Subject: Soft four-finger hand for our picking arms

Hello,

We build order-picking cells around small collaborative robot arms. The goods change from one pick to the next: fruit, bottles, small boxes, bagged parts. Our present tools mark some of them and have to be swapped for others. We would like a soft four-finger hand that takes them all, about 200 a year.

Pointing down, it must hold 1 kg, in items 30 to 100 mm across, while the arm lifts and stops at up to 3 m/s². It should close on an item within half a second and keep hold of it after an emergency stop. The cells run two shifts at about ten picks a minute, indoors and dry, with cardboard dust. People work beside them, so the fingers must give when they touch someone. A worn finger should be changed in five minutes with the hand still on the arm.

From flange to fingertips we have 235 mm. With its fingers open the hand must stay within a 165 mm circle, the connector on our own cable apart. It may weigh 750 g.

The arm's flange is ISO 9409-1-50-4-M6. Its tool cable ends in an eight-pin M8 A-coded socket with 24 V, 0.6 A and an output that switches to 0 V. There is also regulated, oil-free air, 1 to 5 bar, in one 6 mm hose, with a valve at the controller that fills, holds or vents, and that shuts on an emergency stop. Use either supply or both; hose and cable run along the wrist. A blue light, seen from below and from the operator's side, should show that the hand is live.

We understand that you have machining, sheet metal, printing and assembly in house, and the usual suppliers for castings, mouldings, rubber, springs, electronics and finishing.

Kind regards

# The design

**What a fingertip must press with**

Lifted at 3 m/s², 1 kg weighs 12.8 N. Only friction holds a straight-sided item when the hand points down. Dry silicone may give a friction of 0.6, a dusty item perhaps 0.42. At 0.42, four fingers need 12.8 / (4 × 0.42) = 7.6 N each. I aim for 10 N, which holds 1.3 times the load at 0.42 and 1.9 times at 0.6. About 80 mm from the middle of a finger's bend, 10 N asks for 0.8 N m.

**Air or motors**

Motors could do it: 0.8 N m at 90°/s on four fingers is 5 W, and the tool cable gives 14 W. But each finger has to stop by itself where it meets an odd-shaped item. That takes four drives or a differential, and a brake to keep the grip when power goes. One air line does both: every finger sees the same pressure, and a shut valve traps it.

A plain silicone bellows is the simplest air finger, but it stands only about 1 bar. A full 16.5 mm section then pushes 214 mm² × 0.1 MPa = 21 N; on an 8 mm lever that is 0.17 N m. I need the full 5 bar, so the rubber must be held by a braid.

**A muscle that curls**

Each finger is an EPDM rubber tube in an aramid braid, which shortens as it swells. At 11 mm diameter, a 25° braid and 5 bar, it ideally pulls 95 mm² × 0.5 MPa × 8.2 = 390 N when straight. A leaf spring keeps the outer side at full length, so the finger curls inward, and it straightens the finger when the air is let out.

At 40° of curl I reckon on about 190 N, an estimate to be tested. The braid has opened to 12.6 mm, with the spring's edges against it, so the muscle's centre lies √(6.3² − 3²) − 0.25 = 5.3 mm from the spring, and the torque is 1.0 N m. Spring and skin take about 0.1. A 30 mm item is met at about 33°, so the smallest item still gets this torque.

The spring is a 6 x 0.5 mm carbon strip. Bent through 90° over the free 105 mm, it is strained by 0.25 / 66.8 = 0.37%. Steel would see about 770 MPa at that bend, which leaves little margin over millions of picks. Across its width the strip is (6 / 0.5)² = 144 times stiffer, so it also guides the finger without a pivot.

**Holding 390 N at a rubber end**

The tube sits on three barbs, which leave its 1.5 mm wall 1.1 mm of room. A crimp alone would hold the braid by friction. I fold the braid back round a wire ring in a neck behind an 11 mm collar, then crimp an aluminium ferrule over both layers. The ring's inside is 8.8 mm, so it can't pass the collar. The spring's ends stand in slots in the collars, where 390 N on 3 mm² is 130 MPa.

The plugs are turned from 303 stainless, which needs no coating in moist air. With 10 N at the fingertip, the root plug's O-ring groove sees at most 10 × 155 / 24.5 mm³ = 63 MPa of bending. Screw preload, notch effect and fatigue have still to be added to that sum. A 0.9 mm silicone skin, stretched by 2% over the 15 mm ferrules, gives a soft, wipeable outside.

**Where the fingers stand**

The roots lie on a 106 mm circle and lean out by 5°. Opposite skins are 89 mm apart at the mouths and 112 mm near the tips, so a 100 mm item fits between the outer 80 mm of the fingers. Upright fingers would need a wider palm for the same opening. All four tips meet at about 45° of curl.

**A palm without a seam, and a frame that fits through it**

At 200 a year a mould with cores for four leaning mouths isn't worthwhile. The palm is powder printed in PA12 with a 1.8 mm wall, in one piece, and polished for wiping.

That settles the frame. In one piece it would span 113 mm, and the collar's opening is 68 mm. So a central carrier takes four separate arms. Each arm goes in through the collar and slides outward into a printed cradle with 0.25 mm of play. The carrier's pockets have 0.8 mm of lead-in and draw the arms true before the shell is screwed to them.

Carrier and arms are 6061, turned or milled, then anodised. Against 10 N at a tip, 166 mm above its seat, an arm tips about the carrier's edge, 6 mm from its bolts. That pulls 280 N on two M3 screws, which they bear easily.

**Air without hoses, light without loose wires**

Two crossed 4.2 mm drillings in the carrier feed four risers, and a gallery in each arm leads to its finger. O-rings seal the joints, and pushing a finger home makes its air connection. Hoses inside would have to be undone at every finger change. The fingers hold only about 20 cm³ at rest, and two metres of hose with a 4 mm bore hold more, so the closing time depends on the customer's valve and hose too.

Inlet and M8 connector sit in the two valleys away from the operator. A swivel elbow turns the hose along the wrist, and two eyes on the collar take cable ties. Three wires run to a cross-shaped board under the crown. Six blue LEDs in series draw 14 mA, or 0.34 W. Four shine through the points of the finger mouths; two feed clear acrylic guides to lenses on the operator's side. A felt-filled slit in the crown lets leaked air out and keeps dust from the board.

**Getting it onto the arm, and a finger off it**

The flange screws lie under the palm, where the board and crown block a driver. So an adapter is bolted to the arm first. The finished hand is pushed onto it; a key pin allows one position, and four radial M4 screws lock it.

The same four shoulder openings reach these screws and the finger screws, and snap covers close them. To change a finger: let the air out, lift one cover, undo one M4 screw, pull the finger out.

On the bench each muscle is crimped and proof-tested at 7.5 bar. Lenses and board go into the shell, then the arms, light guides and connector, then the carrier. The fingers follow, and a leak test.

**Check against the brief**

- 1 kg pointing down at 3 m/s²: not shown yet. 10 N a finger would hold it 1.3 to 1.9 times, but near the root, 10 N asks for 1.3 N m, against about 0.9 left at 40° of curl. The finger will flatten there, where a straight muscle is strongest (ideally 390 N × 4.35 mm = 1.7 N m), and curl more further out. Its real torque in that shape must be worked out before release, then tested; if it falls short, the muscle must grow.
- Items of 30 to 100 mm: met by geometry. Grip on fruit, bottles, boxes and bags, and freedom from marks: to be tried on the customer's goods.
- Half a second to close: to be tested with the customer's hose.
- Grip after an emergency stop: trapped air holds it; for how long depends on leakage, to be tested.
- Two shifts at ten picks a minute: finger life to be tested.
- Cardboard dust: felt guards the crown, but 0.45 mm stays open round each finger and about 1 mm round the air inlet; what reaches the board is to be tested.
- Gives on contact: the fingers have no rigid links between their end fittings; contact force to be tested.
- Finger change: one cover and one screw, with the hand on the arm; five minutes to be timed.
- Length: met, 209.5 mm against 235.
- Open circle: met, 145.5 mm against 165.
- Mass: met by estimate, 600 to 650 g against 750; to be weighed.
- Flange, air and tool cable: met; the hand takes 14 mA of 0.6 A.
- Light from below and the operator's side: met by layout; brightness to be tested.

Held level, the hand can let a heavy ball roll out between two fingers, onto someone beside the cell. So I limit the hand's tilt in the arm's safety controller, and goods can't be carried level. The angle is still to be found by test, and the limit must be set and proven before release. I have yet to ask the customer whether the cells can work within it.

I accept some other weak spots. A free finger has no stop and curls to about 130° at 5 bar. The board comes out only after fingers, carrier, arms and the glued light guides. The hand has no sensor, so it can't report a missed pick.

design.py (build123d, millimetres) builds the pieces and their assembly, and ends with product, the parts list, where each made piece names the folder of its shop programs. Part 1 of 2:

FILE: design.py
"""Four-finger soft hand for a collaborative robot: four rubber air muscles in a one-piece palm."""

import functools
import math

from build123d import *


# The hand's own z runs from the flange toward the tips; finger 1 lies on its +x.
TILT = 35
ARMS = (0, 90, 180, 270)
VALLEYS = (45, 135, 225, 315)
ROOT_R, ROOT_Z, SPLAY = 53, 70, 5  # where a finger leaves its socket, and how far it leans out
UP, DOWN = (Align.CENTER, Align.CENTER, Align.MIN), (Align.CENTER, Align.CENTER, Align.MAX)

# Screw holes: clearance and pitch by thread size
CLEAR = {2.5: 2.7, 3: 3.4, 4: 4.5, 6: 6.6}
PITCH = {3: 0.5, 4: 0.7, 5: 0.8}

# Palm: hoops round the hand's axis, from the collar over the arms to the crown. The skin is eased through them.
# A round hoop is (radius, z); the others give five corners (x, y, z) from an arm's ridge to the valley beside it.
COLLAR_R, COLLAR_Z, WALL = 36, 4.4, 1.8
PALM_HOOPS = [
    (COLLAR_R, -7), (COLLAR_R, -2), (COLLAR_R, 3), (COLLAR_R, 8),
    [(37.5, 2.5, 13), (36, 7.5, 14.5), (34, 12.5, 15.5), (31.5, 18.5, 15), (27.5, 23.5, 14)],
    [(47, 2.5, 18), (42.5, 7, 20.5), (36, 11.5, 22), (32, 17.5, 21.5), (27.5, 23, 20.5)],
    [(57.5, 4, 25.5), (50, 8.5, 27.5), (40, 10, 29), (33.5, 15, 28.5), (28, 22, 27)],
    [(60, 4.5, 38.5), (54, 10.5, 39), (44, 10, 38), (34, 13.5, 35.5), (28, 21, 33)],
    [(62, 4, 56), (55.5, 11, 54), (46, 10.5, 49), (34.5, 12, 42), (28, 20, 38)],
    [(64.5, 4.5, 72.5), (57, 11, 68), (48, 10, 59.5), (34, 11.5, 48.5), (27, 19, 42.5)],
    [(64.5, 6.5, 83.5), (55.5, 12.5, 78), (47, 9, 67.5), (33.5, 11, 54), (27, 18, 46.5)],
    [(47.5, 5.5, 86.5), (47, 9, 80.5), (42.5, 7, 70.5), (31.5, 10, 57.5), (25.5, 17.5, 50)],
    [(34.5, 3.5, 79.5), (37, 5, 75.5), (35.5, 6, 68.5), (28.5, 10.5, 59), (24, 17, 53)],
    [(31, 2, 68), (31, 4.5, 66.5), (29.5, 7.5, 63), (26, 11, 58.5), (21.5, 16.5, 56.5)],
    [(23.5, 1.5, 62), (23.5, 5, 61.5), (23, 8, 60.5), (21.5, 11.5, 60), (18.5, 15, 60)],
    (19, 63.5), (11, 65.5), (4, 66), (1, 66), (0.5, 66),
]
LIP_LINE = [(21, 64.5), (27, 64.5), (33, 66), (42, 69.5), (52, 70.5), (62, 69.5), (70, 67)]  # (radius, z) on which the arms end
LIP_DEEP, LIP_ROUND = 3.5, 1.4
MOUTH_D, MOUTH_POINT_D, MOUTH_POINT = 17.4, 5.6, 16  # teardrop: round the finger, and its lit point further in
MOUTH_FLARE, MOUTH_FLARE_L = 0.5, 2  # the lip's inner edge is eased, and leads the skin in
SLIT_L, SLIT_W, CROWN_Z = 20, 3, 66
GLOW_AT, GLOW_R, GLOW_Z, GLOW_SIDE = VALLEYS[:2], 33.6, 21, 15  # three-cornered light recesses in two flanks
LENS_T, LENS_S, LENS_LEDGE, LENS_PLAY = 1.5, -6.5, 0.8, 0.3  # opal lenses lie on a ledge in each recess

# Shoulder openings for the driver, and their covers
HATCH_R, HATCH_Z, HATCH_LEAN = 48.5, 20.5, 38
HATCH_L, HATCH_W, HATCH_DEEP, HATCH_LEDGE, HATCH_PLAY = 19, 11, 3.4, 1.3, 0.3
LEG_T, LEG_W, LEG_BARB, LEG_SLOPE, CATCH_DEEP = 1.2, 5, 0.8, 0.35, 11.5
PRY_W, PRY_IN, DRIVER_WAY_D = 3.5, 0.8, 8.2

# Cradle and rest that place each carrier arm under its mouth
CRADLE_R, CRADLE_Z, CRADLE_H, CRADLE_PLAY, REST_W, REST_T = 36, 41, 6, 0.25, 6, 2

# Eyes on the collar, where cable ties hold the arm's hose and cable
EYE_Z, EYE_W, EYE_H, EYE_BAR, TIE_W, TIE_T = 8, 8, 6, 2, 3, 1.6

# Adapter: ISO 9409-1-50-4-M6 tool flange; only its rim shows
RIM_D, RIM_T, RIM_BEVEL_D = 75, 4, 72
FLANGE_PCD, SPIGOT_D, SPIGOT_L, DOWEL_D, DOWEL_L = 50, 31.5, 3, 6, 10
FLOOR_Z, PILOT_D, SPIGOT_PLAY, DOWEL_DEEP, DOWEL_PRESS = 7, 67.6, 0.04, 5, 0.02
LUG_D, LUG_Z, LUG_GAP, LUG_FLAT, SHOULDER_D = 62, 26, 22, 30, 45  # four lugs hold the carrier
LOCK_Z, LOCK_THREAD, LOCK_DRILL = 21, 9, 11  # radial screws
KEY_AT, KEY_R, KEY_D, KEY_L, KEY_PLAY, KEY_HOLE_DEEP = VALLEYS[0], 13, 5, 16, 0.1, 5  # the hand goes on one way only; the pin's hole ends over the spigot

# Carrier, which is also the air manifold
CARRIER_D, CARRIER_Z, CARRIER_TOP, CARRIER_FLAT, CARRIER_PLAY = 50, 14, 37.5, 21.5, 0.06
POCKET_CORNER, POCKET_LEAD = 3.3, 0.8
AIR_Z, AIR_D, RISER_D, PORT_THREAD, BLANK_L, BLANK_THREAD = 30, 4.2, 2.5, 5.3, 3, 4.2
INLET_AT, PLUG_AT, BLANKS_AT = VALLEYS[2], VALLEYS[3], ARMS[:2]
BOLT_R, BOLT_Y, BOLT_SINK, BOLT_SINK_D = 19, 5, 3.5, 6  # each riser lies between two bolts

# Carrier arm, which leads the air on to its finger
ARM_Z, ARM_T, ARM_IN, ARM_W, ARM_END_R, ARM_END_D, ARM_CORNER, ARM_LEAD = 35, 16, 13, 16, 49.9, 13, 3.5, 0.5
ARM_THREAD, ARM_DRILL, GALLERY_Z, GALLERY_L = 9, 11, 44, 35.5
EAR, EAR_D, EAR_HOLE, BOSS_D = (28, -8.5), 7, 3.8, 8  # the wide hole takes up the print's scatter
SEAT_PLAY, SEAT_RELIEF_D, SEAT_LEAD, SPOT_D, FINGER_GRIP = 0.1, 3.6, (0.4, 0.7), 8, 2.5

# Seals: O-rings of 1 mm cord, squeezed by 25% between carrier and arm and by 20% on the root plug's pilot
CORD, PORT_RING, PORT_RING_SEAT_D, PORT_RING_DEEP = 1, 3, 5.1, 0.75
PILOT_RING, GROOVE_D, GROOVE_W, GROOVE_LAND = 6, 6.4, 1.3, 0.9
SEAL_D, SEAL_BORE, SEAL_T = 7, 4.1, 1  # bonded seal under the finger screw

# Finger: sizes along it count from the socket's mouth
FINGER_L, SKIN_D, SKIN_T, SKIN_PADS_AF, SKIN_LEAD = 140, 16.5, 0.9, 13.8, 0.3
MUSCLE_START, MUSCLE_L = -14.5, 144  # from the root plug's head to the tip plug's
TUBE_D, TUBE_BORE, TUBE_ROOM, BRAID_T, FRINGE = 11, 8, 0.25, 0.5, 3
SPRING_W, SPRING_T, SPRING_X = 6, 0.5, 4.1  # it lies on a flat of the tube, with its corners inside the tube's circle
SLOT_DEEP, SLOT_PLAY = 1.2, 0.1  # each end of the spring stands in a slot of the stop collar
RING_WIRE, RING_Z, RING_ARC = 1.6, 3.1, 340
LAND_D, LAND_L, ROLLED_D = 12.5, 1.5, 14.2  # the ferrule's end is rolled down onto the land
NECK_D, NECK_Z, STOP_D, STOP_LAND, STOP_Z = 7.8, 4.5, TUBE_D, 1.7, 8
BARBS, BARB_L, BARB_D, BARB_ROOT_D, BARB_LAND, BARB_FOOT = 3, 3.5, 8.8, 7.8, 0.4, 1
HEX_AF, HEX_CORNERS, HEX_L = 12.7, 13.8, 7  # its corners are turned down, so that the ferrule passes
PIN_D, PIN_L, PIN_PLAY, PIN_ROOM, PIN_THREAD, PIN_DRILL = 8, 10.5, 0.04, 0.3, 5.6, 6.7  # the root plug's pilot
PASSAGE_D, SIDE_PORT_D, SIDE_PORT_Z = 3, 2, -10.8
FERRULE_D, FERRULE_L, FERRULE_FLARE, FLAT_RAMP = 15, 19.5, (0.4, 1.5), 1.5
DENTS, DENT_ROWS, DENT_ARC, DENT_L, DENT_DEEP = 6, (10.3, 13.8), 36, 2.4, 0.2  # between the barbs' crests
PEG_D, PEG_L, PEG_PRESS, PEG_ROOM = 6, 5, 0.09, 0.8
TUBE_L, TUBE_WALL = MUSCLE_L - 2 * (STOP_Z + TUBE_ROOM), (TUBE_D - TUBE_BORE) / 2
SPRING_L = MUSCLE_L - 2 * (STOP_Z - SLOT_DEEP)
STEM_FLAT = SPRING_X - (TUBE_D - BARB_D) / 2  # the rubber is squeezed as much on the flat as on the barbs
STEM_END = STOP_Z + BARBS * BARB_L
FERRULE_BORE = TUBE_D + 4 * BRAID_T
RING_R = NECK_D / 2 + BRAID_T + RING_WIRE / 2
GROOVE_Z = -HEX_L - GROOVE_LAND - GROOVE_W / 2
DOME_D, DOME_START = SKIN_D - 2 * SKIN_T, MUSCLE_START + MUSCLE_L
DOME_L = FINGER_L - SKIN_T - DOME_START
SEAT_S = MUSCLE_START - HEX_L
SCREW_S = SEAT_S - PIN_L - FINGER_GRIP

# Air inlet: a long swivel elbow, which turns the hose along the wrist
SUPPLY_D, INLET_THREAD, INLET_AF, INLET_STEM, INLET_BORE, INLET_HOLE_D = 6, 4, 8, 17.5, 2.5, 11
ELBOW_D, ELBOW_AXIS, ELBOW_REACH, ELBOW_GRIP = 10.5, 7, 17.5, 13.5
HOSE_R = CARRIER_FLAT + INLET_STEM + ELBOW_AXIS

# Light board, light guides, vent filter and lead
BOARD_Z, BOARD_T, BOARD_D, BOARD_SPAN, BOARD_TAB = 55.5, 1.2, 40, 64, 8
BOARD_SCREW_R, BOARD_SCREWS_AT, BOARD_BOSS_D = 13, VALLEYS[:3], 7
FLANK_LAMP_R, GUIDE_GAP, GUIDE_W, GUIDE_R, GUIDE_BEND, GUIDE_TURN = 17.9, 1.3, 4, 24.2, 12, 8
GUIDE_TAB_Z, GUIDE_TAB_H, GUIDE_TAB_L, GUIDE_PLAY = 39, 4, 4, 0.2
FILTER_Z, FILTER_EAR, FILTER_EAR_T, FILTER_SAG, FILTER_SUNK, FILTER_SHORT = 63, 2.5, 3, 0.7, 0.1, 0.6
SOCKET, LEAD_PLUG, LEAD_PITCH = (4.25, 7, 4.05), (3, 5, 6.5), 1.25  # JST GH, three ways, on the hand's axis
M8_R, M8_Z, M8_PANEL, M8_THREAD, M8_TAIL, M8_NUT_AF, M8_NUT_T = 35, 21, 2.5, 8, 6.5, 10, 2.5

# Places in the hand
FINGER = Pos(ROOT_R, 0, ROOT_Z) * Rot(0, SPLAY, 0)
ROOT_END = Pos(0, 0, MUSCLE_START)
TIP_END = Pos(0, 0, MUSCLE_START + MUSCLE_L) * Rot(180, 0, 0)
SIDE_PORT = Pos(-PIN_D / 2, 0, SIDE_PORT_Z) * Rot(0, -90, 0)  # on the root plug
GALLERY = Pos(ARM_IN, 0, GALLERY_Z) * Rot(0, -90, 0)  # its z points out of the carrier arm's inner end
ELBOW_MOUTH = Pos(ELBOW_REACH, 0, INLET_STEM + ELBOW_AXIS) * Rot(0, 90, 0)  # on the inlet fitting
HATCH = Pos(HATCH_R, 0, HATCH_Z) * Rot(0, -HATCH_LEAN, 0)  # its z points into the shell


def turned(angle):
    return Rot(0, 0, angle)


def radial(angle, r, z):
    """A place at radius r whose z points away from the hand's axis."""
    return turned(angle) * Pos(r, 0, z) * Rot(0, 90, 0)


def polar(r, angle):
    return r * math.cos(math.radians(angle)), r * math.sin(math.radians(angle))


def outline(points):
    """A half section in (radius, z), for a revolve."""
    with BuildSketch(Plane.YZ) as section:
        Polygon(*points, align=None)
    return section.sketch


# ---------------------------------------------------------------- palm

def eased(corners):
    """Points on the cubic B-spline that these corners control, two a span."""
    spans = zip(corners, corners[1:], corners[2:], corners[3:])
    return [p for a, b, c, d in spans for p in ((a + 4 * b + c) / 6, (a + 23 * b + 23 * c + d) / 48)]


def hoop(row):
    """One row, mirrored about its arm and repeated round the four arms."""
    if isinstance(row, tuple):
        row = [(*polar(row[0], 4.5 + 9 * k), row[1]) for k in range(5)]
    arm = [Vector(x, -y, z) for x, y, z in reversed(row)] + [Vector(p) for p in row]
    corners = [p.rotate(Axis.Z, angle - 90) for angle in ARMS for p in arm]
    return eased(corners + corners[:3])


@functools.cache
def palm_body(inset=0.0):
    """The palm as one smooth loft, or the body that lies inset below its skin."""
    grid = list(zip(*(eased(line) for line in zip(*map(hoop, PALM_HOOPS)))))
    sections = []
    for before, ring, after in zip(grid[:1] + grid, grid, grid[1:] + grid[-1:]):
        count = len(ring)
        normals = [(ring[(k + 1) % count] - ring[k - 1]).cross(after[k] - before[k]).normalized() for k in range(count)]
        points = [p - n * inset for p, n in zip(ring, normals)]
        sections.append(Wire([Edge.make_spline(points, periodic=True, parameters=list(range(count + 1)))]))
    return Solid.make_loft(sections)


def beyond_lips(back=0.0):
    """All that lies in front of the arms' ends."""
    with BuildPart() as ring:
        with BuildSketch(Plane.XZ):
            with BuildLine():
                lip = [(r, z - back) for r, z in LIP_LINE]
                Spline(*lip)
                Polyline(lip[-1], (lip[-1][0], 95), (lip[0][0], 95), lip[0])
            make_face()
        revolve(axis=Axis.Z)
    return ring.part.rotate(Axis.Z, VALLEYS[0])


def cradle_outline():
    """Fills an arm of the shell round the carrier arm's nose"""
    with BuildSketch() as plan:
        add(arm_outline())
        offset(amount=CRADLE_PLAY)
    with BuildSketch() as cradle:
        with Locations((CRADLE_R, 0)):
            Rectangle(30, 2 * ARM_W, align=(Align.MIN, Align.CENTER))
        add(plan.sketch, mode=Mode.SUBTRACT)
    return cradle.sketch


def palm_room():
    """The hollow of the shell, less the bosses and pads that stand in it"""
    with BuildPart() as room:
        add(palm_body(WALL))
        add(beyond_lips(LIP_DEEP), mode=Mode.SUBTRACT)
        with Locations(*[turned(a) * Pos(*EAR, ARM_Z + ARM_T) for a in ARMS]):  # bosses for the carrier arms
            Cylinder(BOSS_D / 2, 20, align=UP, mode=Mode.SUBTRACT)
            Box(WALL + 1, 12, 20, align=(Align.CENTER, Align.MAX, Align.MIN), mode=Mode.SUBTRACT)
        extrude(Sketch([turned(a) * Pos(0, 0, CRADLE_Z) * cradle_outline() for a in ARMS]), CRADLE_H, dir=(0, 0, 1), mode=Mode.SUBTRACT)
        with Locations(*[turned(a) * Pos(CRADLE_R, 0, ARM_Z + ARM_T + CRADLE_PLAY) for a in ARMS]):  # a loose arm rests on this rib and its boss
            Box(REST_W, 2 * ARM_W, REST_T, align=(Align.MIN, Align.CENTER, Align.MIN), mode=Mode.SUBTRACT)
        with Locations(*[turned(a) * Pos(GUIDE_R + GUIDE_W / 2 + GUIDE_PLAY, 0, GUIDE_TAB_Z) for a in GLOW_AT]):  # forks for the light guides
            Box(10, GUIDE_W + 2 * WALL, 2 * GUIDE_TAB_H, align=(Align.MIN, Align.CENTER, Align.CENTER), mode=Mode.SUBTRACT)
            Box(GUIDE_TAB_L, GUIDE_W + 2 * GUIDE_PLAY, GUIDE_TAB_H, align=(Align.MIN, Align.CENTER, Align.MAX))
        with Locations(*[(*polar(BOARD_SCREW_R, a), BOARD_Z + BOARD_T) for a in BOARD_SCREWS_AT]):
            Cylinder(BOARD_BOSS_D / 2, 12, align=UP, mode=Mode.SUBTRACT)
        with Locations((0, 0, FILTER_Z)):  # seat of the vent filter
            Box(SLIT_L + 2 * FILTER_EAR + 2, SLIT_W + 4, 6, align=UP, mode=Mode.SUBTRACT)
        with Locations(*[turned(a) * FINGER * Pos(-MOUTH_POINT + 2, 0, LENS_S - WALL) for a in ARMS]):  # seats of the lenses
            Box(16, 24, 10, align=UP, mode=Mode.SUBTRACT)
        with Locations(*[radial(a, GLOW_R - 1.2, GLOW_Z) for a in GLOW_AT]):
            Cylinder(GLOW_SIDE * 0.6, 6, align=UP, mode=Mode.SUBTRACT)
        with Locations(radial(PLUG_AT, M8_R - M8_PANEL, M8_Z)):  # flat for the connector's nut
            Cylinder(M8_NUT_AF * 0.7, 8, align=UP, mode=Mode.SUBTRACT)
        with BuildSketch(*[Plane(turned(a) * HATCH).offset(HATCH_DEEP + WALL) for a in ARMS]):  # frames of the openings
            SlotOverall(HATCH_L + 3, HATCH_W + 3)
        extrude(amount=-10, mode=Mode.SUBTRACT)
        with Locations(*[turned(a) * HATCH for a in ARMS]):  # catches for the covers
            Box(LEG_W + 2, HATCH_W + 1.5, CATCH_DEEP, align=UP, mode=Mode.SUBTRACT)
    return room.part


def teardrop(ledge=0.0):
    """The mouth round a finger, with its lit point; a ledge narrows the point."""
    point = MOUTH_POINT_D / 2 - ledge
    (x0, y0), (x1, y1) = [polar(r, 90 + math.degrees(math.asin((MOUTH_D - MOUTH_POINT_D) / 2 / MOUTH_POINT))) for r in (MOUTH_D / 2 - ledge, point)]
    with BuildSketch() as drop:
        with BuildLine():
            Polyline((x1 - MOUTH_POINT, -y1), (x0, -y0), (x0, y0), (x1 - MOUTH_POINT, y1))
            ThreePointArc((x1 - MOUTH_POINT, y1), (-MOUTH_POINT - point, 0), (x1 - MOUTH_POINT, -y1))
        make_face()
        Circle(MOUTH_D / 2)
    return drop.sketch


def glow_triangle(inset=0.0):
    with BuildSketch() as triangle:
        RegularPolygon(GLOW_SIDE / math.sqrt(3) - 2 * inset, 3)
        fillet(triangle.vertices(), 1.2 - inset)
    return triangle.sketch


def tie_eye():
    """A saddle that reaches from the collar to the hose, with a tunnel for a cable tie"""
    top = HOSE_R - SUPPLY_D / 2
    with BuildPart() as eye:
        with Locations((top, 0, EYE_Z)):
            Box(top - COLLAR_R + WALL / 2, EYE_W, EYE_H, align=(Align.MAX, Align.CENTER, Align.CENTER))
        fillet(eye.faces().sort_by(Axis.X)[-1].edges().filter_by(Axis.Z), 1.5)
        with Locations((top - EYE_BAR, 0, EYE_Z)):
            Box(TIE_T, EYE_W, TIE_W, align=(Align.MAX, Align.CENTER, Align.CENTER), mode=Mode.SUBTRACT)
    return eye.part


def make_palm_shell():
    with BuildPart() as shell:
        add(palm_body())
        add(beyond_lips(), mode=Mode.SUBTRACT)
        fillet([e for f in shell.faces().filter_by(lambda f: f.center().Z > CROWN_Z + 1) for e in f.edges()], LIP_ROUND)
        add(palm_room(), mode=Mode.SUBTRACT)
        with Locations((0, 0, COLLAR_Z)):
            Cylinder(COLLAR_R + 5, 20, align=DOWN, mode=Mode.SUBTRACT)
        # Mouths and light recesses, each with a ledge for its lens
        for seats, shape in (([turned(a) * FINGER * Pos(0, 0, LENS_S) for a in ARMS], teardrop), ([radial(a, GLOW_R, GLOW_Z) for a in GLOW_AT], glow_triangle)):
            extrude(Sketch([seat * shape() for seat in seats]), 10, mode=Mode.SUBTRACT)
            extrude(Sketch([seat * shape(LENS_LEDGE) for seat in seats]), -2.5, mode=Mode.SUBTRACT)
        with Locations(*[turned(a) * FINGER * Pos(0, 0, LENS_S) for a in ARMS]):  # each mouth goes on past the skin's end
            Cylinder(MOUTH_D / 2, LENS_S - MUSCLE_START + 0.5, align=DOWN, mode=Mode.SUBTRACT)
        with Locations(*[turned(a) * FINGER * Pos(0, 0, 1) for a in ARMS]):
            Cone(MOUTH_D / 2 - MOUTH_FLARE, MOUTH_D / 2 + MOUTH_FLARE, 2 * MOUTH_FLARE_L, align=DOWN, mode=Mode.SUBTRACT)
        with BuildSketch(Plane.XY.offset(CROWN_Z)):  # vent
            SlotOverall(SLIT_L, SLIT_W)
        extrude(amount=4, both=True, mode=Mode.SUBTRACT)
        add([turned(a) * tie_eye() for a in (INLET_AT, PLUG_AT)])
        # Shoulder openings, each with a ledge for its cover and two ways for the driver
        hatches = [Plane(turned(a) * HATCH).offset(HATCH_DEEP) for a in ARMS]
        with BuildSketch(*hatches):
            SlotOverall(HATCH_L, HATCH_W)
        extrude(amount=-8, mode=Mode.SUBTRACT)
        with BuildSketch(*hatches):
            SlotOverall(HATCH_L - 2 * HATCH_LEDGE, HATCH_W - 2 * HATCH_LEDGE)
        extrude(amount=CATCH_DEEP - HATCH_DEEP + 0.5, mode=Mode.SUBTRACT)
        with Locations(*[radial(a, LUG_FLAT, LOCK_Z) for a in ARMS]):
            Cylinder(DRIVER_WAY_D / 2, 18, align=UP, mode=Mode.SUBTRACT)
        with Locations(*[turned(a) * FINGER * Pos(0, 0, SCREW_S) for a in ARMS]):
            Cylinder(DRIVER_WAY_D / 2, 12, align=DOWN, mode=Mode.SUBTRACT)
        # Holes for heat-set inserts, air inlet and connector
        with Locations(*[turned(a) * Pos(*EAR, ARM_Z + ARM_T) for a in ARMS]):
            Cylinder(2, 6.5, align=UP, mode=Mode.SUBTRACT)
        with Locations(*[(*polar(BOARD_SCREW_R, a), BOARD_Z + BOARD_T) for a in BOARD_SCREWS_AT]):
            Cylinder(1.75, 5.2, align=UP, mode=Mode.SUBTRACT)
        with Locations(radial(INLET_AT, COLLAR_R, AIR_Z)):
            Cylinder(INLET_HOLE_D / 2, 12, mode=Mode.SUBTRACT)
        with Locations(radial(PLUG_AT, M8_R, M8_Z)):
            Cylinder(M8_THREAD / 2 + 0.15, 12, mode=Mode.SUBTRACT)
            Cylinder(M8_NUT_AF * 0.6, 5, align=UP, mode=Mode.SUBTRACT)
    return shell.part


def make_shoulder_cover():
    """Closes the driver's way in; two legs snap behind the catches, and their sloped backs let go when a blade lifts it"""
    face = HATCH_W / 2 - HATCH_LEDGE - HATCH_PLAY
    hook = CATCH_DEEP + HATCH_PLAY - 0.1
    crest = hook + LEG_SLOPE
    with BuildPart() as cover:
        with BuildSketch(Plane.XY.offset(HATCH_DEEP)):
            SlotOverall(HATCH_L - 2 * HATCH_PLAY, HATCH_W - 2 * HATCH_PLAY)
        extrude(amount=-8)
        add(HATCH.inverse() * palm_body(), mode=Mode.INTERSECT)
        with BuildSketch(Plane.YZ):
            Polygon((face - LEG_T, HATCH_DEEP), (face, HATCH_DEEP), (face, hook), (face + LEG_BARB, crest), (face + LEG_BARB, crest + 0.3), (face - 0.2, crest + 2.2), (face - LEG_T, crest + 2.2), align=None)
            mirror(about=Plane.YZ)
        extrude(amount=LEG_W / 2, both=True)
        with Locations((HATCH_PLAY - HATCH_L / 2, 0, HATCH_DEEP)):  # notch for the blade, undercut at its foot
            Box(2 * PRY_IN, PRY_W, 8, align=DOWN, mode=Mode.SUBTRACT)
            Box(4 * PRY_IN, PRY_W, 1, align=DOWN, mode=Mode.SUBTRACT)
    return cover.part


def make_mouth_lens():
    """Spreads the lamp's light and shuts the mouth's point; a finger goes in and out past it."""
    with BuildPart() as lens:
        with BuildSketch():
            add(teardrop())
            offset(amount=-LENS_PLAY)
            Circle(MOUTH_D / 2, mode=Mode.SUBTRACT)
            with Locations((-MOUTH_D / 2 + 0.8, 0)):
                Rectangle(2 * MOUTH_D, 2 * MOUTH_D, align=(Align.MIN, Align.CENTER), mode=Mode.SUBTRACT)
        extrude(amount=LENS_T)
    return lens.part


def make_flank_lens():
    with BuildPart() as lens:
        extrude(glow_triangle(LENS_PLAY), LENS_T)
    return lens.part


def make_light_guide():
    """Clear acrylic, from a lamp on the board's rear to a flank lens; it is held only by its tab"""
    start, step = (FLANK_LAMP_R, BOARD_Z - GUIDE_GAP), GUIDE_R - FLANK_LAMP_R
    swing = math.degrees(math.acos(1 - step / 2 / GUIDE_BEND))
    with BuildPart() as guide:
        with BuildSketch():
            with BuildLine():
                away = JernArc(start, (0, -1), GUIDE_BEND, swing)
                back = JernArc(away @ 1, away % 1, GUIDE_BEND, -swing)
                run = Line(back @ 1, (GUIDE_R, GLOW_Z + GUIDE_TURN))
                JernArc(run @ 1, (0, -1), GUIDE_TURN, 90)
            trace(line_width=GUIDE_W)
            with Locations((GUIDE_R, GUIDE_TAB_Z)):
                Rectangle(GUIDE_W / 2 + GUIDE_TAB_L, GUIDE_TAB_H, align=(Align.MIN, Align.MAX))
        extrude(amount=GUIDE_W, dir=(0, 0, 1))
    return guide.part


def make_vent_filter():
    """Black felt in the crown's slit lets warmth and leaked air out, and keeps dust from the board."""
    half, high = SLIT_L / 2 - FILTER_SHORT, CROWN_Z - FILTER_Z - FILTER_SUNK
    with BuildPart() as felt:
        with BuildSketch():
            with BuildLine():
                Polyline((-half, high - FILTER_SAG), (-half, 0), (-half - FILTER_EAR, 0), (-half - FILTER_EAR, -FILTER_EAR_T), (half + FILTER_EAR, -FILTER_EAR_T), (half + FILTER_EAR, 0), (half, 0), (half, high - FILTER_SAG))
                ThreePointArc((half, high - FILTER_SAG), (0, high), (-half, high - FILTER_SAG))
            make_face()
        extrude(amount=SLIT_W, dir=(0, 0, 1))
    return felt.part


# ---------------------------------------------------------------- frame

def adapter_section():
    rim, bore, lug, spigot = RIM_D / 2, CARRIER_D / 2, LUG_D / 2, (SPIGOT_D - SPIGOT_PLAY) / 2
    return [(0, -SPIGOT_L), (spigot - 0.5, -SPIGOT_L), (spigot, 0.5 - SPIGOT_L), (spigot, 0), (rim - 0.3, 0), (rim, 0.3), (rim, 0.8), (RIM_BEVEL_D / 2, RIM_T),
            (PILOT_D / 2, RIM_T), (PILOT_D / 2, FLOOR_Z - 0.8), (PILOT_D / 2 - 0.8, FLOOR_Z), (lug, FLOOR_Z), (lug, LUG_Z - 0.8), (lug - 0.8, LUG_Z),
            (bore + 0.8, LUG_Z), (bore, LUG_Z - 0.8), (bore, CARRIER_Z), (SHOULDER_D / 2, CARRIER_Z), (SHOULDER_D / 2, FLOOR_Z), (0, FLOOR_Z)]


def make_adapter():
    """Spigot, dowel and four holes mate with an ISO 9409-1-50-4-M6 flange."""
    with BuildPart() as adapter:
        revolve(outline(adapter_section()), Axis.Z)
        with Locations(*[turned(a) * Pos(0, 0, FLOOR_Z) for a in VALLEYS[:2]]):  # room for screw heads, inlet and connector
            Box(RIM_D, LUG_GAP, LUG_Z, align=UP, mode=Mode.SUBTRACT)
        with Locations(*[radial(a, LUG_FLAT, LOCK_Z) for a in ARMS]):
            Box(2 * (LOCK_Z - CARRIER_Z), LUG_GAP, 2, align=UP, mode=Mode.SUBTRACT)
            Cylinder(CLEAR[4] / 2, 12, mode=Mode.SUBTRACT)
        with PolarLocations(FLANGE_PCD / 2, 4, VALLEYS[0]):
            Cylinder(CLEAR[6] / 2, FLOOR_Z, align=UP, mode=Mode.SUBTRACT)
        with Locations((FLANGE_PCD / 2, 0, 0)):
            Cylinder((DOWEL_D - DOWEL_PRESS) / 2, DOWEL_DEEP + 0.5, align=UP, mode=Mode.SUBTRACT)
        with Locations((*polar(KEY_R, KEY_AT), FLOOR_Z)):
            Cylinder((KEY_D - DOWEL_PRESS) / 2, DOWEL_DEEP + 0.5, align=DOWN, mode=Mode.SUBTRACT)
    return adapter.part


def carrier_section():
    r = (CARRIER_D - CARRIER_PLAY) / 2
    return [(0, CARRIER_Z), (r - 0.8, CARRIER_Z), (r, CARRIER_Z + 0.8), (r, CARRIER_TOP - 0.5), (r - 0.5, CARRIER_TOP), (0, CARRIER_TOP)]


def bolt_spots():
    return [(turned(a) * Pos(BOLT_R, side * BOLT_Y)).position for a in ARMS for side in (1, -1)]


def pocket_outline(grow=0.0):
    """Takes the inner end of a carrier arm, and is open to the outside."""
    with BuildSketch() as plan:
        with Locations((ARM_IN - SEAT_PLAY / 2 - grow, 0)):
            RectangleRounded(CARRIER_D / 2 + 2 * grow, ARM_W + SEAT_PLAY + 2 * grow, POCKET_CORNER + grow, align=(Align.MIN, Align.CENTER))
    return plan.sketch


def air_drillings():
    """Mouth, depth and thread length of the carrier's three drillings, which meet on its axis."""
    across = CARRIER_D / 2 + BOLT_R + RISER_D / 2
    return [*[(radial(a, CARRIER_D / 2, AIR_Z), across, BLANK_THREAD) for a in BLANKS_AT], (radial(INLET_AT, CARRIER_FLAT, AIR_Z), CARRIER_FLAT - 1, PORT_THREAD)]


def make_carrier():
    """Holds the four arms in pockets, and splits the air between them by two crossed drillings"""
    with BuildPart() as carrier:
        revolve(outline(carrier_section()), Axis.Z)
        with Locations(*[radial(a, CARRIER_FLAT, AIR_Z) for a in VALLEYS]):
            Box(CARRIER_D, CARRIER_D, 10, align=UP, mode=Mode.SUBTRACT)
        for a in ARMS:
            extrude(turned(a) * Pos(0, 0, ARM_Z) * pocket_outline(), CARRIER_TOP - ARM_Z, mode=Mode.SUBTRACT)
            loft([turned(a) * Pos(0, 0, CARRIER_TOP - POCKET_LEAD + grow) * pocket_outline(grow) for grow in (0, POCKET_LEAD)], ruled=True, mode=Mode.SUBTRACT)
        with Locations(*[(p.X, p.Y, CARRIER_Z) for p in bolt_spots()]):
            Cylinder(CLEAR[3] / 2, CARRIER_TOP, align=UP, mode=Mode.SUBTRACT)
            Cylinder(BOLT_SINK_D / 2, BOLT_SINK, align=UP, mode=Mode.SUBTRACT)
        with Locations((*polar(KEY_R, KEY_AT), CARRIER_Z)):
            Cylinder((KEY_D + KEY_PLAY) / 2, KEY_HOLE_DEEP, align=UP, mode=Mode.SUBTRACT)
            Cone((KEY_D + KEY_PLAY) / 2 + 0.5, (KEY_D + KEY_PLAY) / 2, 0.5, align=UP, mode=Mode.SUBTRACT)
        with Locations(*[radial(a, CARRIER_D / 2, LOCK_Z) for a in ARMS]):  # M4
            Cylinder(2, LOCK_THREAD, align=DOWN, mode=Mode.SUBTRACT)
            Cylinder((4 - PITCH[4]) / 2, LOCK_DRILL, align=DOWN, mode=Mode.SUBTRACT)
        for mouth, deep, thread in air_drillings():  # M5
            with Locations(mouth):
                Cylinder(AIR_D / 2, deep, align=DOWN, mode=Mode.SUBTRACT)
                Cylinder(2.5, thread, align=DOWN, mode=Mode.SUBTRACT)
                with Locations((0, 0, -deep)):
                    Cone(0, AIR_D / 2, 0.3 * AIR_D, align=DOWN, mode=Mode.SUBTRACT)  # the drill's point
        with Locations(*[(*polar(BOLT_R, a), ARM_Z) for a in ARMS]):
            Cylinder(RISER_D / 2, ARM_Z - AIR_Z, align=DOWN, mode=Mode.SUBTRACT)
    return carrier.part


def arm_outline():
    with BuildSketch() as plan:
        Polygon((ARM_IN, -ARM_W / 2), (EAR[0] + 1, -ARM_W / 2), (EAR[0] + 10, -ARM_END_D / 2), (ARM_END_R, -ARM_END_D / 2),
                (ARM_END_R, ARM_END_D / 2), (EAR[0] + 10, ARM_END_D / 2), (EAR[0] + 1, ARM_W / 2), (ARM_IN, ARM_W / 2), align=None)
        with Locations((ARM_END_R, 0)):
            Circle(ARM_END_D / 2)
        with Locations(EAR):
            Circle(EAR_D / 2)
        fillet(plan.vertices().filter_by(lambda v: abs((Vector(v) - Vector(EAR)).length - EAR_D / 2) < 0.01 and v.Y > EAR[1] + 0.1), ARM_CORNER)
        fillet(plan.vertices().group_by(Axis.X)[0], ARM_CORNER)
    return plan.sketch


def seat_outline():
    """Three flats of the root plug's hexagon, relieved in their two corners."""
    with BuildSketch() as seat:
        RegularPolygon((HEX_AF + SEAT_PLAY) / 2, 6, major_radius=False, rotation=30)
        with Locations((HEX_AF / 2, 0)):
            Rectangle(HEX_AF, HEX_AF + 4)
        with Locations(*[polar((HEX_AF + SEAT_PLAY) / math.sqrt(3) - SEAT_RELIEF_D / 2 + 0.05, a) for a in (150, 210)]):
            Circle(SEAT_RELIEF_D / 2)
    return seat.sketch


def make_carrier_arm():
    """Slides into a cradle of the shell. Its gallery meets the root plug's port, and its hexagon seat turns the finger's spring outward"""
    with BuildPart() as arm:
        extrude(Pos(0, 0, ARM_Z) * arm_outline(), ARM_T, dir=(0, 0, 1))
        chamfer(arm.faces().sort_by(Axis.Z)[0].edges(), ARM_LEAD)
        extrude(FINGER * Pos(0, 0, SEAT_S) * seat_outline(), 5, mode=Mode.SUBTRACT)
        with Locations(FINGER * Pos(0, 0, SEAT_S)):
            Cylinder(PIN_D / 2, PIN_L + PIN_ROOM, align=DOWN, mode=Mode.SUBTRACT)
            Cone(PIN_D / 2, PIN_D / 2 + SEAT_LEAD[0], SEAT_LEAD[1], align=DOWN, mode=Mode.SUBTRACT)
        with Locations(FINGER * Pos(0, 0, SCREW_S)):
            Cylinder(CLEAR[4] / 2, 10, mode=Mode.SUBTRACT)
            Cylinder(SPOT_D / 2, 5, align=DOWN, mode=Mode.SUBTRACT)
        with Locations(GALLERY):  # M5
            Cylinder(AIR_D / 2, GALLERY_L, align=DOWN, mode=Mode.SUBTRACT)
            Cylinder(2.5, BLANK_THREAD, align=DOWN, mode=Mode.SUBTRACT)
        with Locations((BOLT_R, 0, ARM_Z)):
            Cylinder(RISER_D / 2, GALLERY_Z - ARM_Z, align=UP, mode=Mode.SUBTRACT)
            Cylinder(PORT_RING_SEAT_D / 2, PORT_RING_DEEP, align=UP, mode=Mode.SUBTRACT)
        with Locations((BOLT_R, BOLT_Y, ARM_Z), (BOLT_R, -BOLT_Y, ARM_Z)):  # M3
            Cylinder(1.5, ARM_THREAD, align=UP, mode=Mode.SUBTRACT)
            Cylinder((3 - PITCH[3]) / 2, ARM_DRILL, align=UP, mode=Mode.SUBTRACT)
        with Locations((*EAR, ARM_Z)):
            Cylinder(EAR_HOLE / 2, ARM_T, align=UP, mode=Mode.SUBTRACT)
    return arm.part


# ---------------------------------------------------------------- finger

def stem_section():
    """Land for the ferrule, neck for the locking ring, stop collar and barbs."""
    points = [(LAND_D / 2, 0), (LAND_D / 2, LAND_L), (NECK_D / 2, LAND_L), (NECK_D / 2, NECK_Z), (STOP_D / 2, STOP_Z - STOP_LAND), (STOP_D / 2, STOP_Z), (BARB_D / 2, STOP_Z)]
    for k in range(BARBS):
        z = STOP_Z + k * BARB_L
        points += [(BARB_D / 2, z)] * (k > 0) + [(BARB_D / 2, z + BARB_LAND), (BARB_ROOT_D / 2, z + BARB_L - BARB_FOOT), (BARB_ROOT_D / 2, z + BARB_L)]
    return points


def spring_seat():
    """A flat across the barbs beds the leaf spring, through the rubber. A slot in the collar takes its whole end, and a lip keeps it there."""
    with BuildPart() as seat:
        with Locations((STEM_FLAT, 0, STOP_Z)):
            Box(STOP_D / 2, STOP_D, STEM_END, align=(Align.MIN, Align.CENTER, Align.MIN))
        with Locations((SPRING_X + SPRING_T / 2, 0, STOP_Z)):
            Box(SPRING_T + SLOT_PLAY, STOP_D, SLOT_DEEP, align=DOWN)
    return seat.part


def root_plug_section():
    pin, end, corner = (PIN_D - PIN_PLAY) / 2, -HEX_L - PIN_L, HEX_CORNERS / 2
    return [(0, end), (pin - 0.5, end), (pin, end + 0.5), (pin, -HEX_L), (corner - 0.4, -HEX_L), (corner, 0.4 - HEX_L), (corner, 0), *stem_section(), (0, STEM_END)]


def make_root_plug():
    """Air comes in at the side of the pilot, between its O-ring and the screw's seal, and leaves through the stem"""
    with BuildPart() as plug:
        revolve(outline(root_plug_section()), Axis.Z)
        with BuildSketch():
            RegularPolygon(HEX_AF / 2, 6, major_radius=False, rotation=30)
        extrude(amount=STEM_END + 1, both=True, mode=Mode.INTERSECT)
        with BuildSketch(Plane.YZ):
            with Locations((GROOVE_D / 2, GROOVE_Z)):
                Rectangle(CORD, GROOVE_W, align=(Align.MIN, Align.CENTER))
        revolve(axis=Axis.Z, mode=Mode.SUBTRACT)
        add(spring_seat(), mode=Mode.SUBTRACT)
        Cylinder(PASSAGE_D / 2, 2 * STEM_END, mode=Mode.SUBTRACT)
        with Locations((0, 0, -HEX_L - PIN_L)):  # M4
            Cylinder(2, PIN_THREAD, align=UP, mode=Mode.SUBTRACT)
            Cylinder((4 - PITCH[4]) / 2, PIN_DRILL, align=UP, mode=Mode.SUBTRACT)
        with Locations(SIDE_PORT):
            Cylinder(SIDE_PORT_D / 2, PIN_D / 2, align=DOWN, mode=Mode.SUBTRACT)
    return plug.part


def tip_plug_section():
    peg = (PEG_D + PEG_PRESS) / 2
    return [(0, -PEG_L), (peg - 0.4, -PEG_L), (peg, 0.8 - PEG_L), (peg, 0), *stem_section(), (0, STEM_END)]


def make_tip_plug():
    """Blind; its peg is knurled for the dome"""
    with BuildPart() as plug:
        revolve(outline(tip_plug_section()), Axis.Z)
        add(spring_seat(), mode=Mode.SUBTRACT)
    return plug.part


def make_tip_dome():
    """Fills the skin's round end"""
    with BuildPart() as dome:
        Cylinder(DOME_D / 2, DOME_L - DOME_D / 2, align=UP)
        with Locations((0, 0, DOME_L - DOME_D / 2)):
            Sphere(DOME_D / 2, arc_size1=0, align=UP)
        Cylinder(PEG_D / 2, PEG_L + PEG_ROOM, align=UP, mode=Mode.SUBTRACT)
        Cone(PEG_D / 2 + 0.5, PEG_D / 2, 0.5, align=UP, mode=Mode.SUBTRACT)
    return dome.part


def tube_outline(inset=0.0):
    """Round, with a flat for the leaf spring."""
    with BuildSketch() as section:
        Circle(TUBE_D / 2 - inset)
        with Locations((SPRING_X - inset, 0)):
            Rectangle(TUBE_D, TUBE_D, align=(Align.MIN, Align.CENTER), mode=Mode.SUBTRACT)
    return section.sketch


def make_inner_tube():
    with BuildPart() as tube:
        with BuildSketch():
            add(tube_outline())
            add(tube_outline(TUBE_WALL), mode=Mode.SUBTRACT)
        extrude(amount=TUBE_L)
    return tube.part


def make_leaf_spring():
    """Carbon strip: keeps the finger's outer side at full length, and straightens it again.
    It is strained by 0.37% at 90 degrees and by 0.55% in a free curl of 133 degrees, half of what it bears, and takes no set"""
    with BuildPart() as spring:
        with BuildSketch():
            Rectangle(SPRING_L, SPRING_W)
        extrude(amount=SPRING_T)
    return spring.part


def beyond_flat(depth, flare=0.0):
    """What the flat over the leaf spring takes off a round layer that lies depth outside tube and spring; it begins at the collar."""
    x, out, flared = SPRING_X + SPRING_T + depth, TUBE_D / 2 + depth, FERRULE_L - FERRULE_FLARE[1]
    end = [(x, flared), (x + flare, FERRULE_L)] if flare else [(x, MUSCLE_L / 2)]
    with BuildPart() as wedge:
        with BuildSketch(Plane.XZ):
            Polygon((out, STOP_Z), (x, STOP_Z + FLAT_RAMP), *end, (out + 2, end[-1][1]), (out + 2, STOP_Z), align=None)
        extrude(amount=FERRULE_D / 2, both=True)
    return wedge.part


def braid_core(depth, end):
    """All that lies within depth of tube and spring, from the collar to end."""
    with BuildPart() as core:
        with Locations((0, 0, STOP_Z)):
            Cylinder(TUBE_D / 2 + depth, end - STOP_Z, align=UP)
        add(beyond_flat(depth), mode=Mode.SUBTRACT)
    return core.part


def make_braided_sleeve():
    """Aramid cord at 25 degrees, turned back round a locking ring at each end"""
    inside, between, outside, lay = TUBE_D / 2, TUBE_D / 2 + BRAID_T, FERRULE_BORE / 2, 0.02
    with BuildPart() as sleeve:
        add(braid_core(2 * BRAID_T, FERRULE_L + FRINGE))  # the layer that is turned back
        add(braid_core(BRAID_T + lay, MUSCLE_L / 2), mode=Mode.SUBTRACT)
        add(braid_core(BRAID_T - lay, MUSCLE_L / 2))  # the layer that pulls
        add(braid_core(0, MUSCLE_L / 2), mode=Mode.SUBTRACT)
        with BuildSketch(Plane.XZ):  # the fold
            with BuildLine():
                Polyline((NECK_D / 2, RING_Z), (NECK_D / 2, NECK_Z), (inside, STOP_Z - STOP_LAND), (inside, STOP_Z), (between - lay, STOP_Z), (between - lay, STOP_Z - STOP_LAND - 0.2),
                         (RING_R - 0.6, RING_Z + 0.5), (between + lay, RING_Z), (between + lay, STOP_Z), (outside, STOP_Z), (outside, RING_Z))
                RadiusArc((outside, RING_Z), (NECK_D / 2, RING_Z), RING_WIRE / 2 + BRAID_T)
            make_face()
            with Locations((RING_R, RING_Z)):
                Circle(RING_WIRE / 2 + 2 * lay, mode=Mode.SUBTRACT)
        revolve(axis=Axis.Z)
        mirror(about=Plane.XY.offset(MUSCLE_L / 2))
    return sleeve.part


def make_locking_ring():
    """Split wire ring, closed into the plug's neck"""
    with BuildPart() as ring:
        with BuildSketch(Plane.XZ):
            with Locations((RING_R, 0)):
                Circle(RING_WIRE / 2)
        revolve(axis=Axis.Z, revolution_arc=RING_ARC)
    return ring.part


def ferrule_bore():
    (flare, lead), bore = FERRULE_FLARE, FERRULE_BORE / 2
    with BuildPart() as hollow:
        revolve(outline([(0, 0), (LAND_D / 2, 0), (LAND_D / 2, LAND_L), (bore, LAND_L + 0.8), (bore, FERRULE_L - lead), (bore + flare, FERRULE_L), (0, FERRULE_L)]), Axis.Z)
        add(beyond_flat(2 * BRAID_T, flare), mode=Mode.SUBTRACT)
    return hollow.part


def make_ferrule():
    """As crimped in a six-jaw die. One flat jaw presses both layers of braid onto the spring's face; five dent it between the barbs, clear of the spring's edges"""
    with BuildPart() as ferrule:
        revolve(outline([(0, 0), (ROLLED_D / 2, 0), (ROLLED_D / 2, LAND_L), (FERRULE_D / 2, LAND_L + 0.3), (FERRULE_D / 2, FERRULE_L), (0, FERRULE_L)]), Axis.Z)
        add(beyond_flat((FERRULE_D - TUBE_D) / 2), mode=Mode.SUBTRACT)
        add(ferrule_bore(), mode=Mode.SUBTRACT)
        for r, mode in ((FERRULE_D / 2, Mode.SUBTRACT), (FERRULE_BORE / 2, Mode.ADD)):
            with BuildSketch(*[Plane.XZ.rotated((0, 0, 360 / DENTS * k - DENT_ARC / 2)) for k in range(1, DENTS)]):
                with Locations(*[(r, z) for z in DENT_ROWS]):
                    Rectangle(2 * DENT_DEEP, DENT_L)
            revolve(axis=Axis.Z, revolution_arc=DENT_ARC, mode=mode)
    return ferrule.part


def finger_form(d):
    """A round-ended rod from the skin's open end to its tip."""
    centre = FINGER_L - MUSCLE_START - SKIN_D / 2
    with BuildPart() as form:
        with BuildSketch(Plane.XZ):
            with BuildLine():
                Polyline((0, centre + d / 2), (0, 0), (d / 2, 0), (d / 2, centre))
                RadiusArc((d / 2, centre), (0, centre + d / 2), -d / 2)
            make_face()
        revolve(axis=Axis.Z)
    return form.part


def skin_hollow():
    """Six pads narrow its open end"""
    with BuildPart() as hollow:
        add(finger_form(DOME_D))
        with PolarLocations(SKIN_PADS_AF / 2, 6):
            Box(2, 6, LAND_L, align=(Align.MIN, Align.CENTER, Align.MIN), mode=Mode.SUBTRACT)
    return hollow.part


def skin_outside():
    """Its open end tapers, to find the mouth"""
    with BuildPart() as body:
        add(finger_form(SKIN_D))
        revolve(outline([(SKIN_D / 2 - SKIN_LEAD, 0), (SKIN_D / 2 + SKIN_LEAD, 0), (SKIN_D / 2 + SKIN_LEAD, 2 * LAND_L)]), Axis.Z, mode=Mode.SUBTRACT)
    return body.part


def make_finger_skin():
    """Stretched over both ferrules, which hold it clear of the braid; its pads hook behind the root ferrule's shoulder."""
    with BuildPart() as skin:
        add(skin_outside())
        add(skin_hollow(), mode=Mode.SUBTRACT)
    return skin.part


# ---------------------------------------------------------------- air and light

def make_inlet_fitting():
    """A spanner takes its long stem outside the shell. Its body swivels, so that the hose can't turn the thread"""
    axis = INLET_STEM + ELBOW_AXIS
    with BuildPart() as fitting:
        with BuildSketch():
            RegularPolygon(INLET_AF / 2, 6, major_radius=False)
        extrude(amount=INLET_STEM)
        Cylinder(2.5, INLET_THREAD, align=DOWN)
        with Locations((0, 0, INLET_STEM)):
            Cylinder(ELBOW_D / 2 - 0.5, ELBOW_AXIS, align=UP)
        with Locations(ELBOW_MOUTH * Pos(0, 0, -2)):
            Cylinder(ELBOW_D / 2, ELBOW_REACH - 2 + ELBOW_D / 2, align=DOWN)
        fillet(fitting.faces().sort_by(Axis.X)[0].edges(), 0.4)
        with Locations(ELBOW_MOUTH):
            Cylinder(SUPPLY_D / 2 + 0.9, 2, align=DOWN)
            Cylinder(ELBOW_D / 2 - 0.3, 1, align=DOWN)  # release collar
            Cylinder(SUPPLY_D / 2, ELBOW_GRIP, align=DOWN, mode=Mode.SUBTRACT)
            Cylinder(INLET_BORE / 2 + 0.5, ELBOW_REACH + 2, align=DOWN, mode=Mode.SUBTRACT)
        Cylinder(INLET_BORE / 2, 2 * axis, mode=Mode.SUBTRACT)
    return fitting.part


def board_outline():
    with BuildSketch() as plan:
        Circle(BOARD_D / 2)
        Rectangle(BOARD_SPAN, BOARD_TAB)
        Rectangle(BOARD_TAB, BOARD_SPAN)
        fillet(plan.vertices(), 1.5)
    return plan.sketch


def make_light_board():
    """A tab reaches into each arm and carries the lamp of its mouth"""
    with BuildPart() as board:
        extrude(board_outline(), BOARD_T, dir=(0, 0, 1))
        with Locations(*[polar(BOARD_SCREW_R, a) for a in BOARD_SCREWS_AT]):
            Cylinder(CLEAR[2.5] / 2, BOARD_T, align=UP, mode=Mode.SUBTRACT)
    return board.part


def make_board_socket():
    with BuildPart() as socket:
        Box(*SOCKET, align=UP)
        with Locations((0, 0, 1)):
            Box(LEAD_PLUG[0] + 0.04, LEAD_PLUG[1] + 0.04, SOCKET[2], align=UP, mode=Mode.SUBTRACT)
        with Locations((SOCKET[0] / 2, 0, SOCKET[2])):  # ridge for the plug's latch
            Box(0.8, 3, 0.8, align=DOWN)
    return socket.part


def make_lead_plug():
    with BuildPart() as plug:
        with Locations((0, 0, 1)):
            Box(*LEAD_PLUG, align=UP)
        wall, top, hook = SOCKET[0] / 2, 1 + LEAD_PLUG[2], SOCKET[2] - 0.85
        with BuildSketch(Plane.XZ):  # latch, which also keys it
            Polygon((0, top), (0, top - 0.8), (wall + 0.45, top - 0.8), (wall + 0.45, hook), (wall + 0.05, hook), (wall + 0.5, hook - 1), (wall + 0.9, hook - 1), (wall + 0.9, top), align=None)
        extrude(amount=1.5, both=True)
    return plug.part


def make_tool_connector():
    """M8 A-coded panel plug with eight pins, for the arm's tool cable"""
    with BuildPart() as plug:
        with BuildSketch():
            RegularPolygon(M8_NUT_AF / 2, 6, major_radius=False)
        extrude(amount=2)
        with Locations((0, 0, -M8_TAIL)):
            Cylinder(M8_THREAD / 2, M8_TAIL + 9, align=UP)
        with Locations((0, 0, 3)):
            Cylinder(2.9, 6, align=UP, mode=Mode.SUBTRACT)
            Cylinder(0.3, 5, align=UP)
            with PolarLocations(1.8, 7):
                Cylinder(0.3, 5, align=UP)
    return plug.part


def make_connector_nut():
    with BuildPart() as nut:
        with BuildSketch():
            RegularPolygon(M8_NUT_AF / 2, 6, major_radius=False)
            Circle(M8_THREAD / 2, mode=Mode.SUBTRACT)
        extrude(amount=-M8_NUT_T)
    return nut.part


# ---------------------------------------------------------------- standard parts

def cap_screw(d, length):
    """ISO 4762"""
    head, key = {2.5: (4.5, 2), 3: (5.5, 2.5), 4: (7, 3), 6: (10, 5)}[d]
    with BuildPart() as screw:
        Cylinder(head / 2, d, align=UP)
        Cylinder(d / 2, length, align=DOWN)
        chamfer([screw.edges().sort_by(Axis.Z)[k] for k in (0, -1)], d / 10)
        with BuildSketch(Plane.XY.offset(d)):
            RegularPolygon(key / 2, 6, major_radius=False)
        extrude(amount=-0.55 * d, mode=Mode.SUBTRACT)
    return screw.part


def make_blanking_plug():
    """ISO 4026 M5, set with thread sealant in the mouth of an air drilling"""
    with BuildPart() as plug:
        Cylinder(2.5, BLANK_L, align=DOWN)
        chamfer(plug.edges().sort_by(Axis.Z)[0], 0.6)
        with BuildSketch():
            RegularPolygon(1.25, 6, major_radius=False)
        extrude(amount=-1.8, mode=Mode.SUBTRACT)
    return plug.part


def o_ring(bore):
    with BuildPart() as ring:
        Torus((bore + CORD) / 2, CORD / 2)
    return ring.part


def make_screw_seal():
    """Its lip centres it on the screw and keeps it there"""
    with BuildPart() as seal:
        Cylinder(SEAL_D / 2, SEAL_T, align=UP)
        Cylinder(SEAL_BORE / 2, SEAL_T, align=UP, mode=Mode.SUBTRACT)
    return seal.part


def heat_insert(d, length):
    with BuildPart() as insert:
        Cylinder(d / 2 + 0.5, length, align=DOWN)
        Cylinder(d / 2, length, align=DOWN, mode=Mode.SUBTRACT)
    return insert.part


def dowel(d, length):
    """ISO 2338"""
    with BuildPart() as pin:
        Cylinder(d / 2, length, align=UP)
        chamfer(pin.edges().filter_by(GeomType.CIRCLE), d / 10)
    return pin.part

if __name__ == "__main__":
    FLIP = Rot(180, 0, 0)
    lowest_tip = Rot(0, TILT, 0) * FLIP * FINGER * Pos(0, 0, FINGER_L - SKIN_D / 2)
    HAND = Pos(0, 0, SKIN_D / 2 - lowest_tip.position.Z) * Rot(0, TILT, 0) * FLIP
    arms = [HAND * turned(a) for a in ARMS]
    fingers = [arm * FINGER for arm in arms]
    ends = [finger * end for end in (ROOT_END, TIP_END) for finger in fingers]
    board_posts = [HAND * Pos(*polar(BOARD_SCREW_R, a), BOARD_Z) * FLIP for a in BOARD_SCREWS_AT]
    socket_place = HAND * Pos(0, 0, BOARD_Z) * FLIP
    inlet = HAND * radial(INLET_AT, CARRIER_FLAT, AIR_Z)
    blanks = [arm * GALLERY for arm in arms] + [HAND * radial(a, CARRIER_D / 2 - 0.2, AIR_Z) for a in BLANKS_AT]

    cover, arm_piece, root_plug, tip_plug, dome = make_shoulder_cover(), make_carrier_arm(), make_root_plug(), make_tip_plug(), make_tip_dome()
    tube, spring, sleeve, ring, ferrule, skin = make_inner_tube(), make_leaf_spring(), make_braided_sleeve(), make_locking_ring(), make_ferrule(), make_finger_skin()
    blanking_plug, port_ring, pilot_ring, screw_seal = make_blanking_plug(), o_ring(PORT_RING), o_ring(PILOT_RING), make_screw_seal()
    flange_screw, lock_screw, finger_screw = cap_screw(6, 14), cap_screw(4, 12), cap_screw(4, 8)
    arm_screw, shell_screw, board_screw = cap_screw(3, 25), cap_screw(3, 20), cap_screw(2.5, 5)
    mouth_lens, flank_lens, light_guide = make_mouth_lens(), make_flank_lens(), make_light_guide()
    shell_insert, board_insert = heat_insert(3, 5), heat_insert(2.5, 4)

    assembly = Compound(children=[
        HAND * make_adapter(),  # Adapter-1
        HAND * Pos(FLANGE_PCD / 2, 0, DOWEL_DEEP - DOWEL_L) * dowel(DOWEL_D, DOWEL_L),  # Dowel-1
        HAND * Pos(*polar(KEY_R, KEY_AT), FLOOR_Z - DOWEL_DEEP) * dowel(KEY_D, KEY_L),  # Key pin-1
        *[HAND * Pos(*polar(FLANGE_PCD / 2, a), FLOOR_Z) * flange_screw for a in VALLEYS],  # Flange screw
        HAND * make_carrier(),  # Carrier-1
        *[HAND * radial(a, LUG_FLAT, LOCK_Z) * lock_screw for a in ARMS],  # Lock screw
        *[arm * arm_piece for arm in arms],  # Carrier arm
        *[HAND * Pos(p.X, p.Y, CARRIER_Z + BOLT_SINK) * FLIP * arm_screw for p in bolt_spots()],  # Arm screw
        HAND * make_palm_shell(),  # Palm shell-1
        *[arm * HATCH * cover for arm in arms],  # Shoulder cover
        *[arm * Pos(*EAR, ARM_Z + ARM_T) * FLIP * shell_insert for arm in arms],  # Shell insert
        *[arm * Pos(*EAR, ARM_Z) * FLIP * shell_screw for arm in arms],  # Shell screw
        HAND * Pos(0, SLIT_W / 2, FILTER_Z) * Rot(90, 0, 0) * make_vent_filter(),  # Vent filter-1
        *[finger * Pos(0, 0, LENS_S) * mouth_lens for finger in fingers],  # Mouth lens
        *[HAND * radial(a, GLOW_R, GLOW_Z) * flank_lens for a in GLOW_AT],  # Flank lens
        *[HAND * turned(a) * Pos(0, GUIDE_W / 2, 0) * Rot(90, 0, 0) * light_guide for a in GLOW_AT],  # Light guide
        HAND * Pos(0, 0, BOARD_Z) * make_light_board(),  # Light board-1
        *[post * Pos(0, 0, -BOARD_T) * board_insert for post in board_posts],  # Board insert
        *[post * board_screw for post in board_posts],  # Board screw
        socket_place * make_board_socket(),  # Board socket-1
        socket_place * make_lead_plug(),  # Lead plug-1
        HAND * radial(PLUG_AT, M8_R, M8_Z) * make_tool_connector(),  # Tool connector-1
        HAND * radial(PLUG_AT, M8_R - M8_PANEL, M8_Z) * make_connector_nut(),  # Connector nut-1
        inlet * make_inlet_fitting(),  # Inlet fitting-1
        *[blank * blanking_plug for blank in blanks],  # Blanking plug
        *[arm * Pos(BOLT_R, 0, ARM_Z + PORT_RING_DEEP / 2) * port_ring for arm in arms],  # Port O-ring
        *[finger * ROOT_END * Pos(0, 0, GROOVE_Z) * pilot_ring for finger in fingers],  # Pilot O-ring
        *[finger * Pos(0, 0, SCREW_S) * FLIP * screw_seal for finger in fingers],  # Screw seal
        *[finger * Pos(0, 0, SCREW_S - SEAL_T) * FLIP * finger_screw for finger in fingers],  # Finger screw
        *[finger * ROOT_END * root_plug for finger in fingers],  # Root plug
        *[finger * TIP_END * tip_plug for finger in fingers],  # Tip plug
        *[finger * ROOT_END * Pos(0, 0, STOP_Z + TUBE_ROOM) * tube for finger in fingers],  # Inner tube
        *[finger * ROOT_END * Pos(SPRING_X, 0, MUSCLE_L / 2) * Rot(0, 90, 0) * spring for finger in fingers],  # Leaf spring
        *[finger * ROOT_END * sleeve for finger in fingers],  # Braided sleeve
        *[end * Pos(0, 0, RING_Z) * ring for end in ends],  # Locking ring
        *[end * ferrule for end in ends],  # Ferrule
        *[finger * Pos(0, 0, DOME_START) * dome for finger in fingers],  # Tip dome
        *[finger * ROOT_END * skin for finger in fingers],  # Finger skin
    ])

    def at(place, *point):
        return [round(v, 3) for v in (place * Pos(*point)).position]

    def way(place, *direction):
        return [round(v, 5) for v in (place * Pos(*direction)).position - place.position]

    def copies(name, count=4):
        return [f"{name}-{k + 1}" for k in range(count)]

    numbered = list(enumerate(fingers, 1))
    BEND_S = 56.5
    CURL, CLOSED = 90, 45  # a finger that is free or wraps an item, and all four with their tips pressed together

    def finger_joints(n, finger):
        """Tube and leaf spring bend as one between the same two plugs"""
        bend = {"type": "hinge", "on": "palm", "at": at(finger, SPRING_X + SPRING_T / 2, 0, BEND_S), "axis": way(finger, 0, -1, 0), "range": [0, CURL]}
        return [{"name": f"curl {n}", "moves": f"fingertip {n}", "flexes": f"Inner tube-{n}", **bend},
                {"name": f"spring {n}", "moves": f"muscle {n}", "flexes": f"Leaf spring-{n}", **bend}]

    def muscle_steps(n, finger):
        """Each ferrule goes over its own plug, flare first and with the lay of the fold: a bore of 14 over a bundle of 13.6."""
        ahead, behind = way(finger, 0, 0, 1), way(finger, 0, 0, -1)
        return [
            {"put": [f"Root plug-{n}"]},
            {"put": [f"Inner tube-{n}"], "from": ahead, "travel": 20},
            {"put": [f"Leaf spring-{n}"], "path": [way(finger, 0, 0, 2), way(finger, 10, 0, 0)]},
            {"put": [f"Tip plug-{n}"], "from": ahead, "travel": 20},
            {"put": [f"Braided sleeve-{n}"], "in_place": "threaded"},
            {"put": [f"Locking ring-{n}", f"Locking ring-{n + 4}"], "in_place": "opened"},
            {"put": [f"Ferrule-{n}"], "from": behind, "travel": 40},
            {"put": [f"Ferrule-{n + 4}"], "from": ahead, "travel": 30},
            {"put": [f"Tip dome-{n}"], "from": ahead, "travel": 10},
            {"put": [f"Finger skin-{n}"], "from": ahead, "travel": 158},
            {"put": [f"Pilot O-ring-{n}"], "from": behind, "travel": 12},
        ]

    def plug_step(n):
        return {"put": [f"Blanking plug-{n}"], "from": way(blanks[n - 1], 0, 0, 1), "travel": 10}

    def lead(k, colour):
        """One wire from the tool connector, past a flat of the carrier and between two arms, to the plug on the board."""
        side, y, r = HAND * turned(PLUG_AT), (k - 1) * LEAD_PITCH, CARRIER_FLAT + 2.5
        inward, forward = way(side, -1, 0, 0), way(side, 0, 0, 1)
        return {"d": 0.9, "finish": f"{colour} plastic", "through": [
            ["palm", at(side, M8_R - M8_TAIL, y, M8_Z), inward], ["palm", at(side, r, y, M8_Z + 5), forward],
            ["palm", at(side, r, y, CARRIER_TOP), forward], ["palm", at(side, r - 5, y, CARRIER_TOP + 5), inward],
            ["palm", at(side, 6, y, CARRIER_TOP + 5), inward], ["palm", at(HAND, 0, y, BOARD_Z - 1 - LEAD_PLUG[2]), forward]]}

    wrist_side = way(HAND, 0, 0, -1)
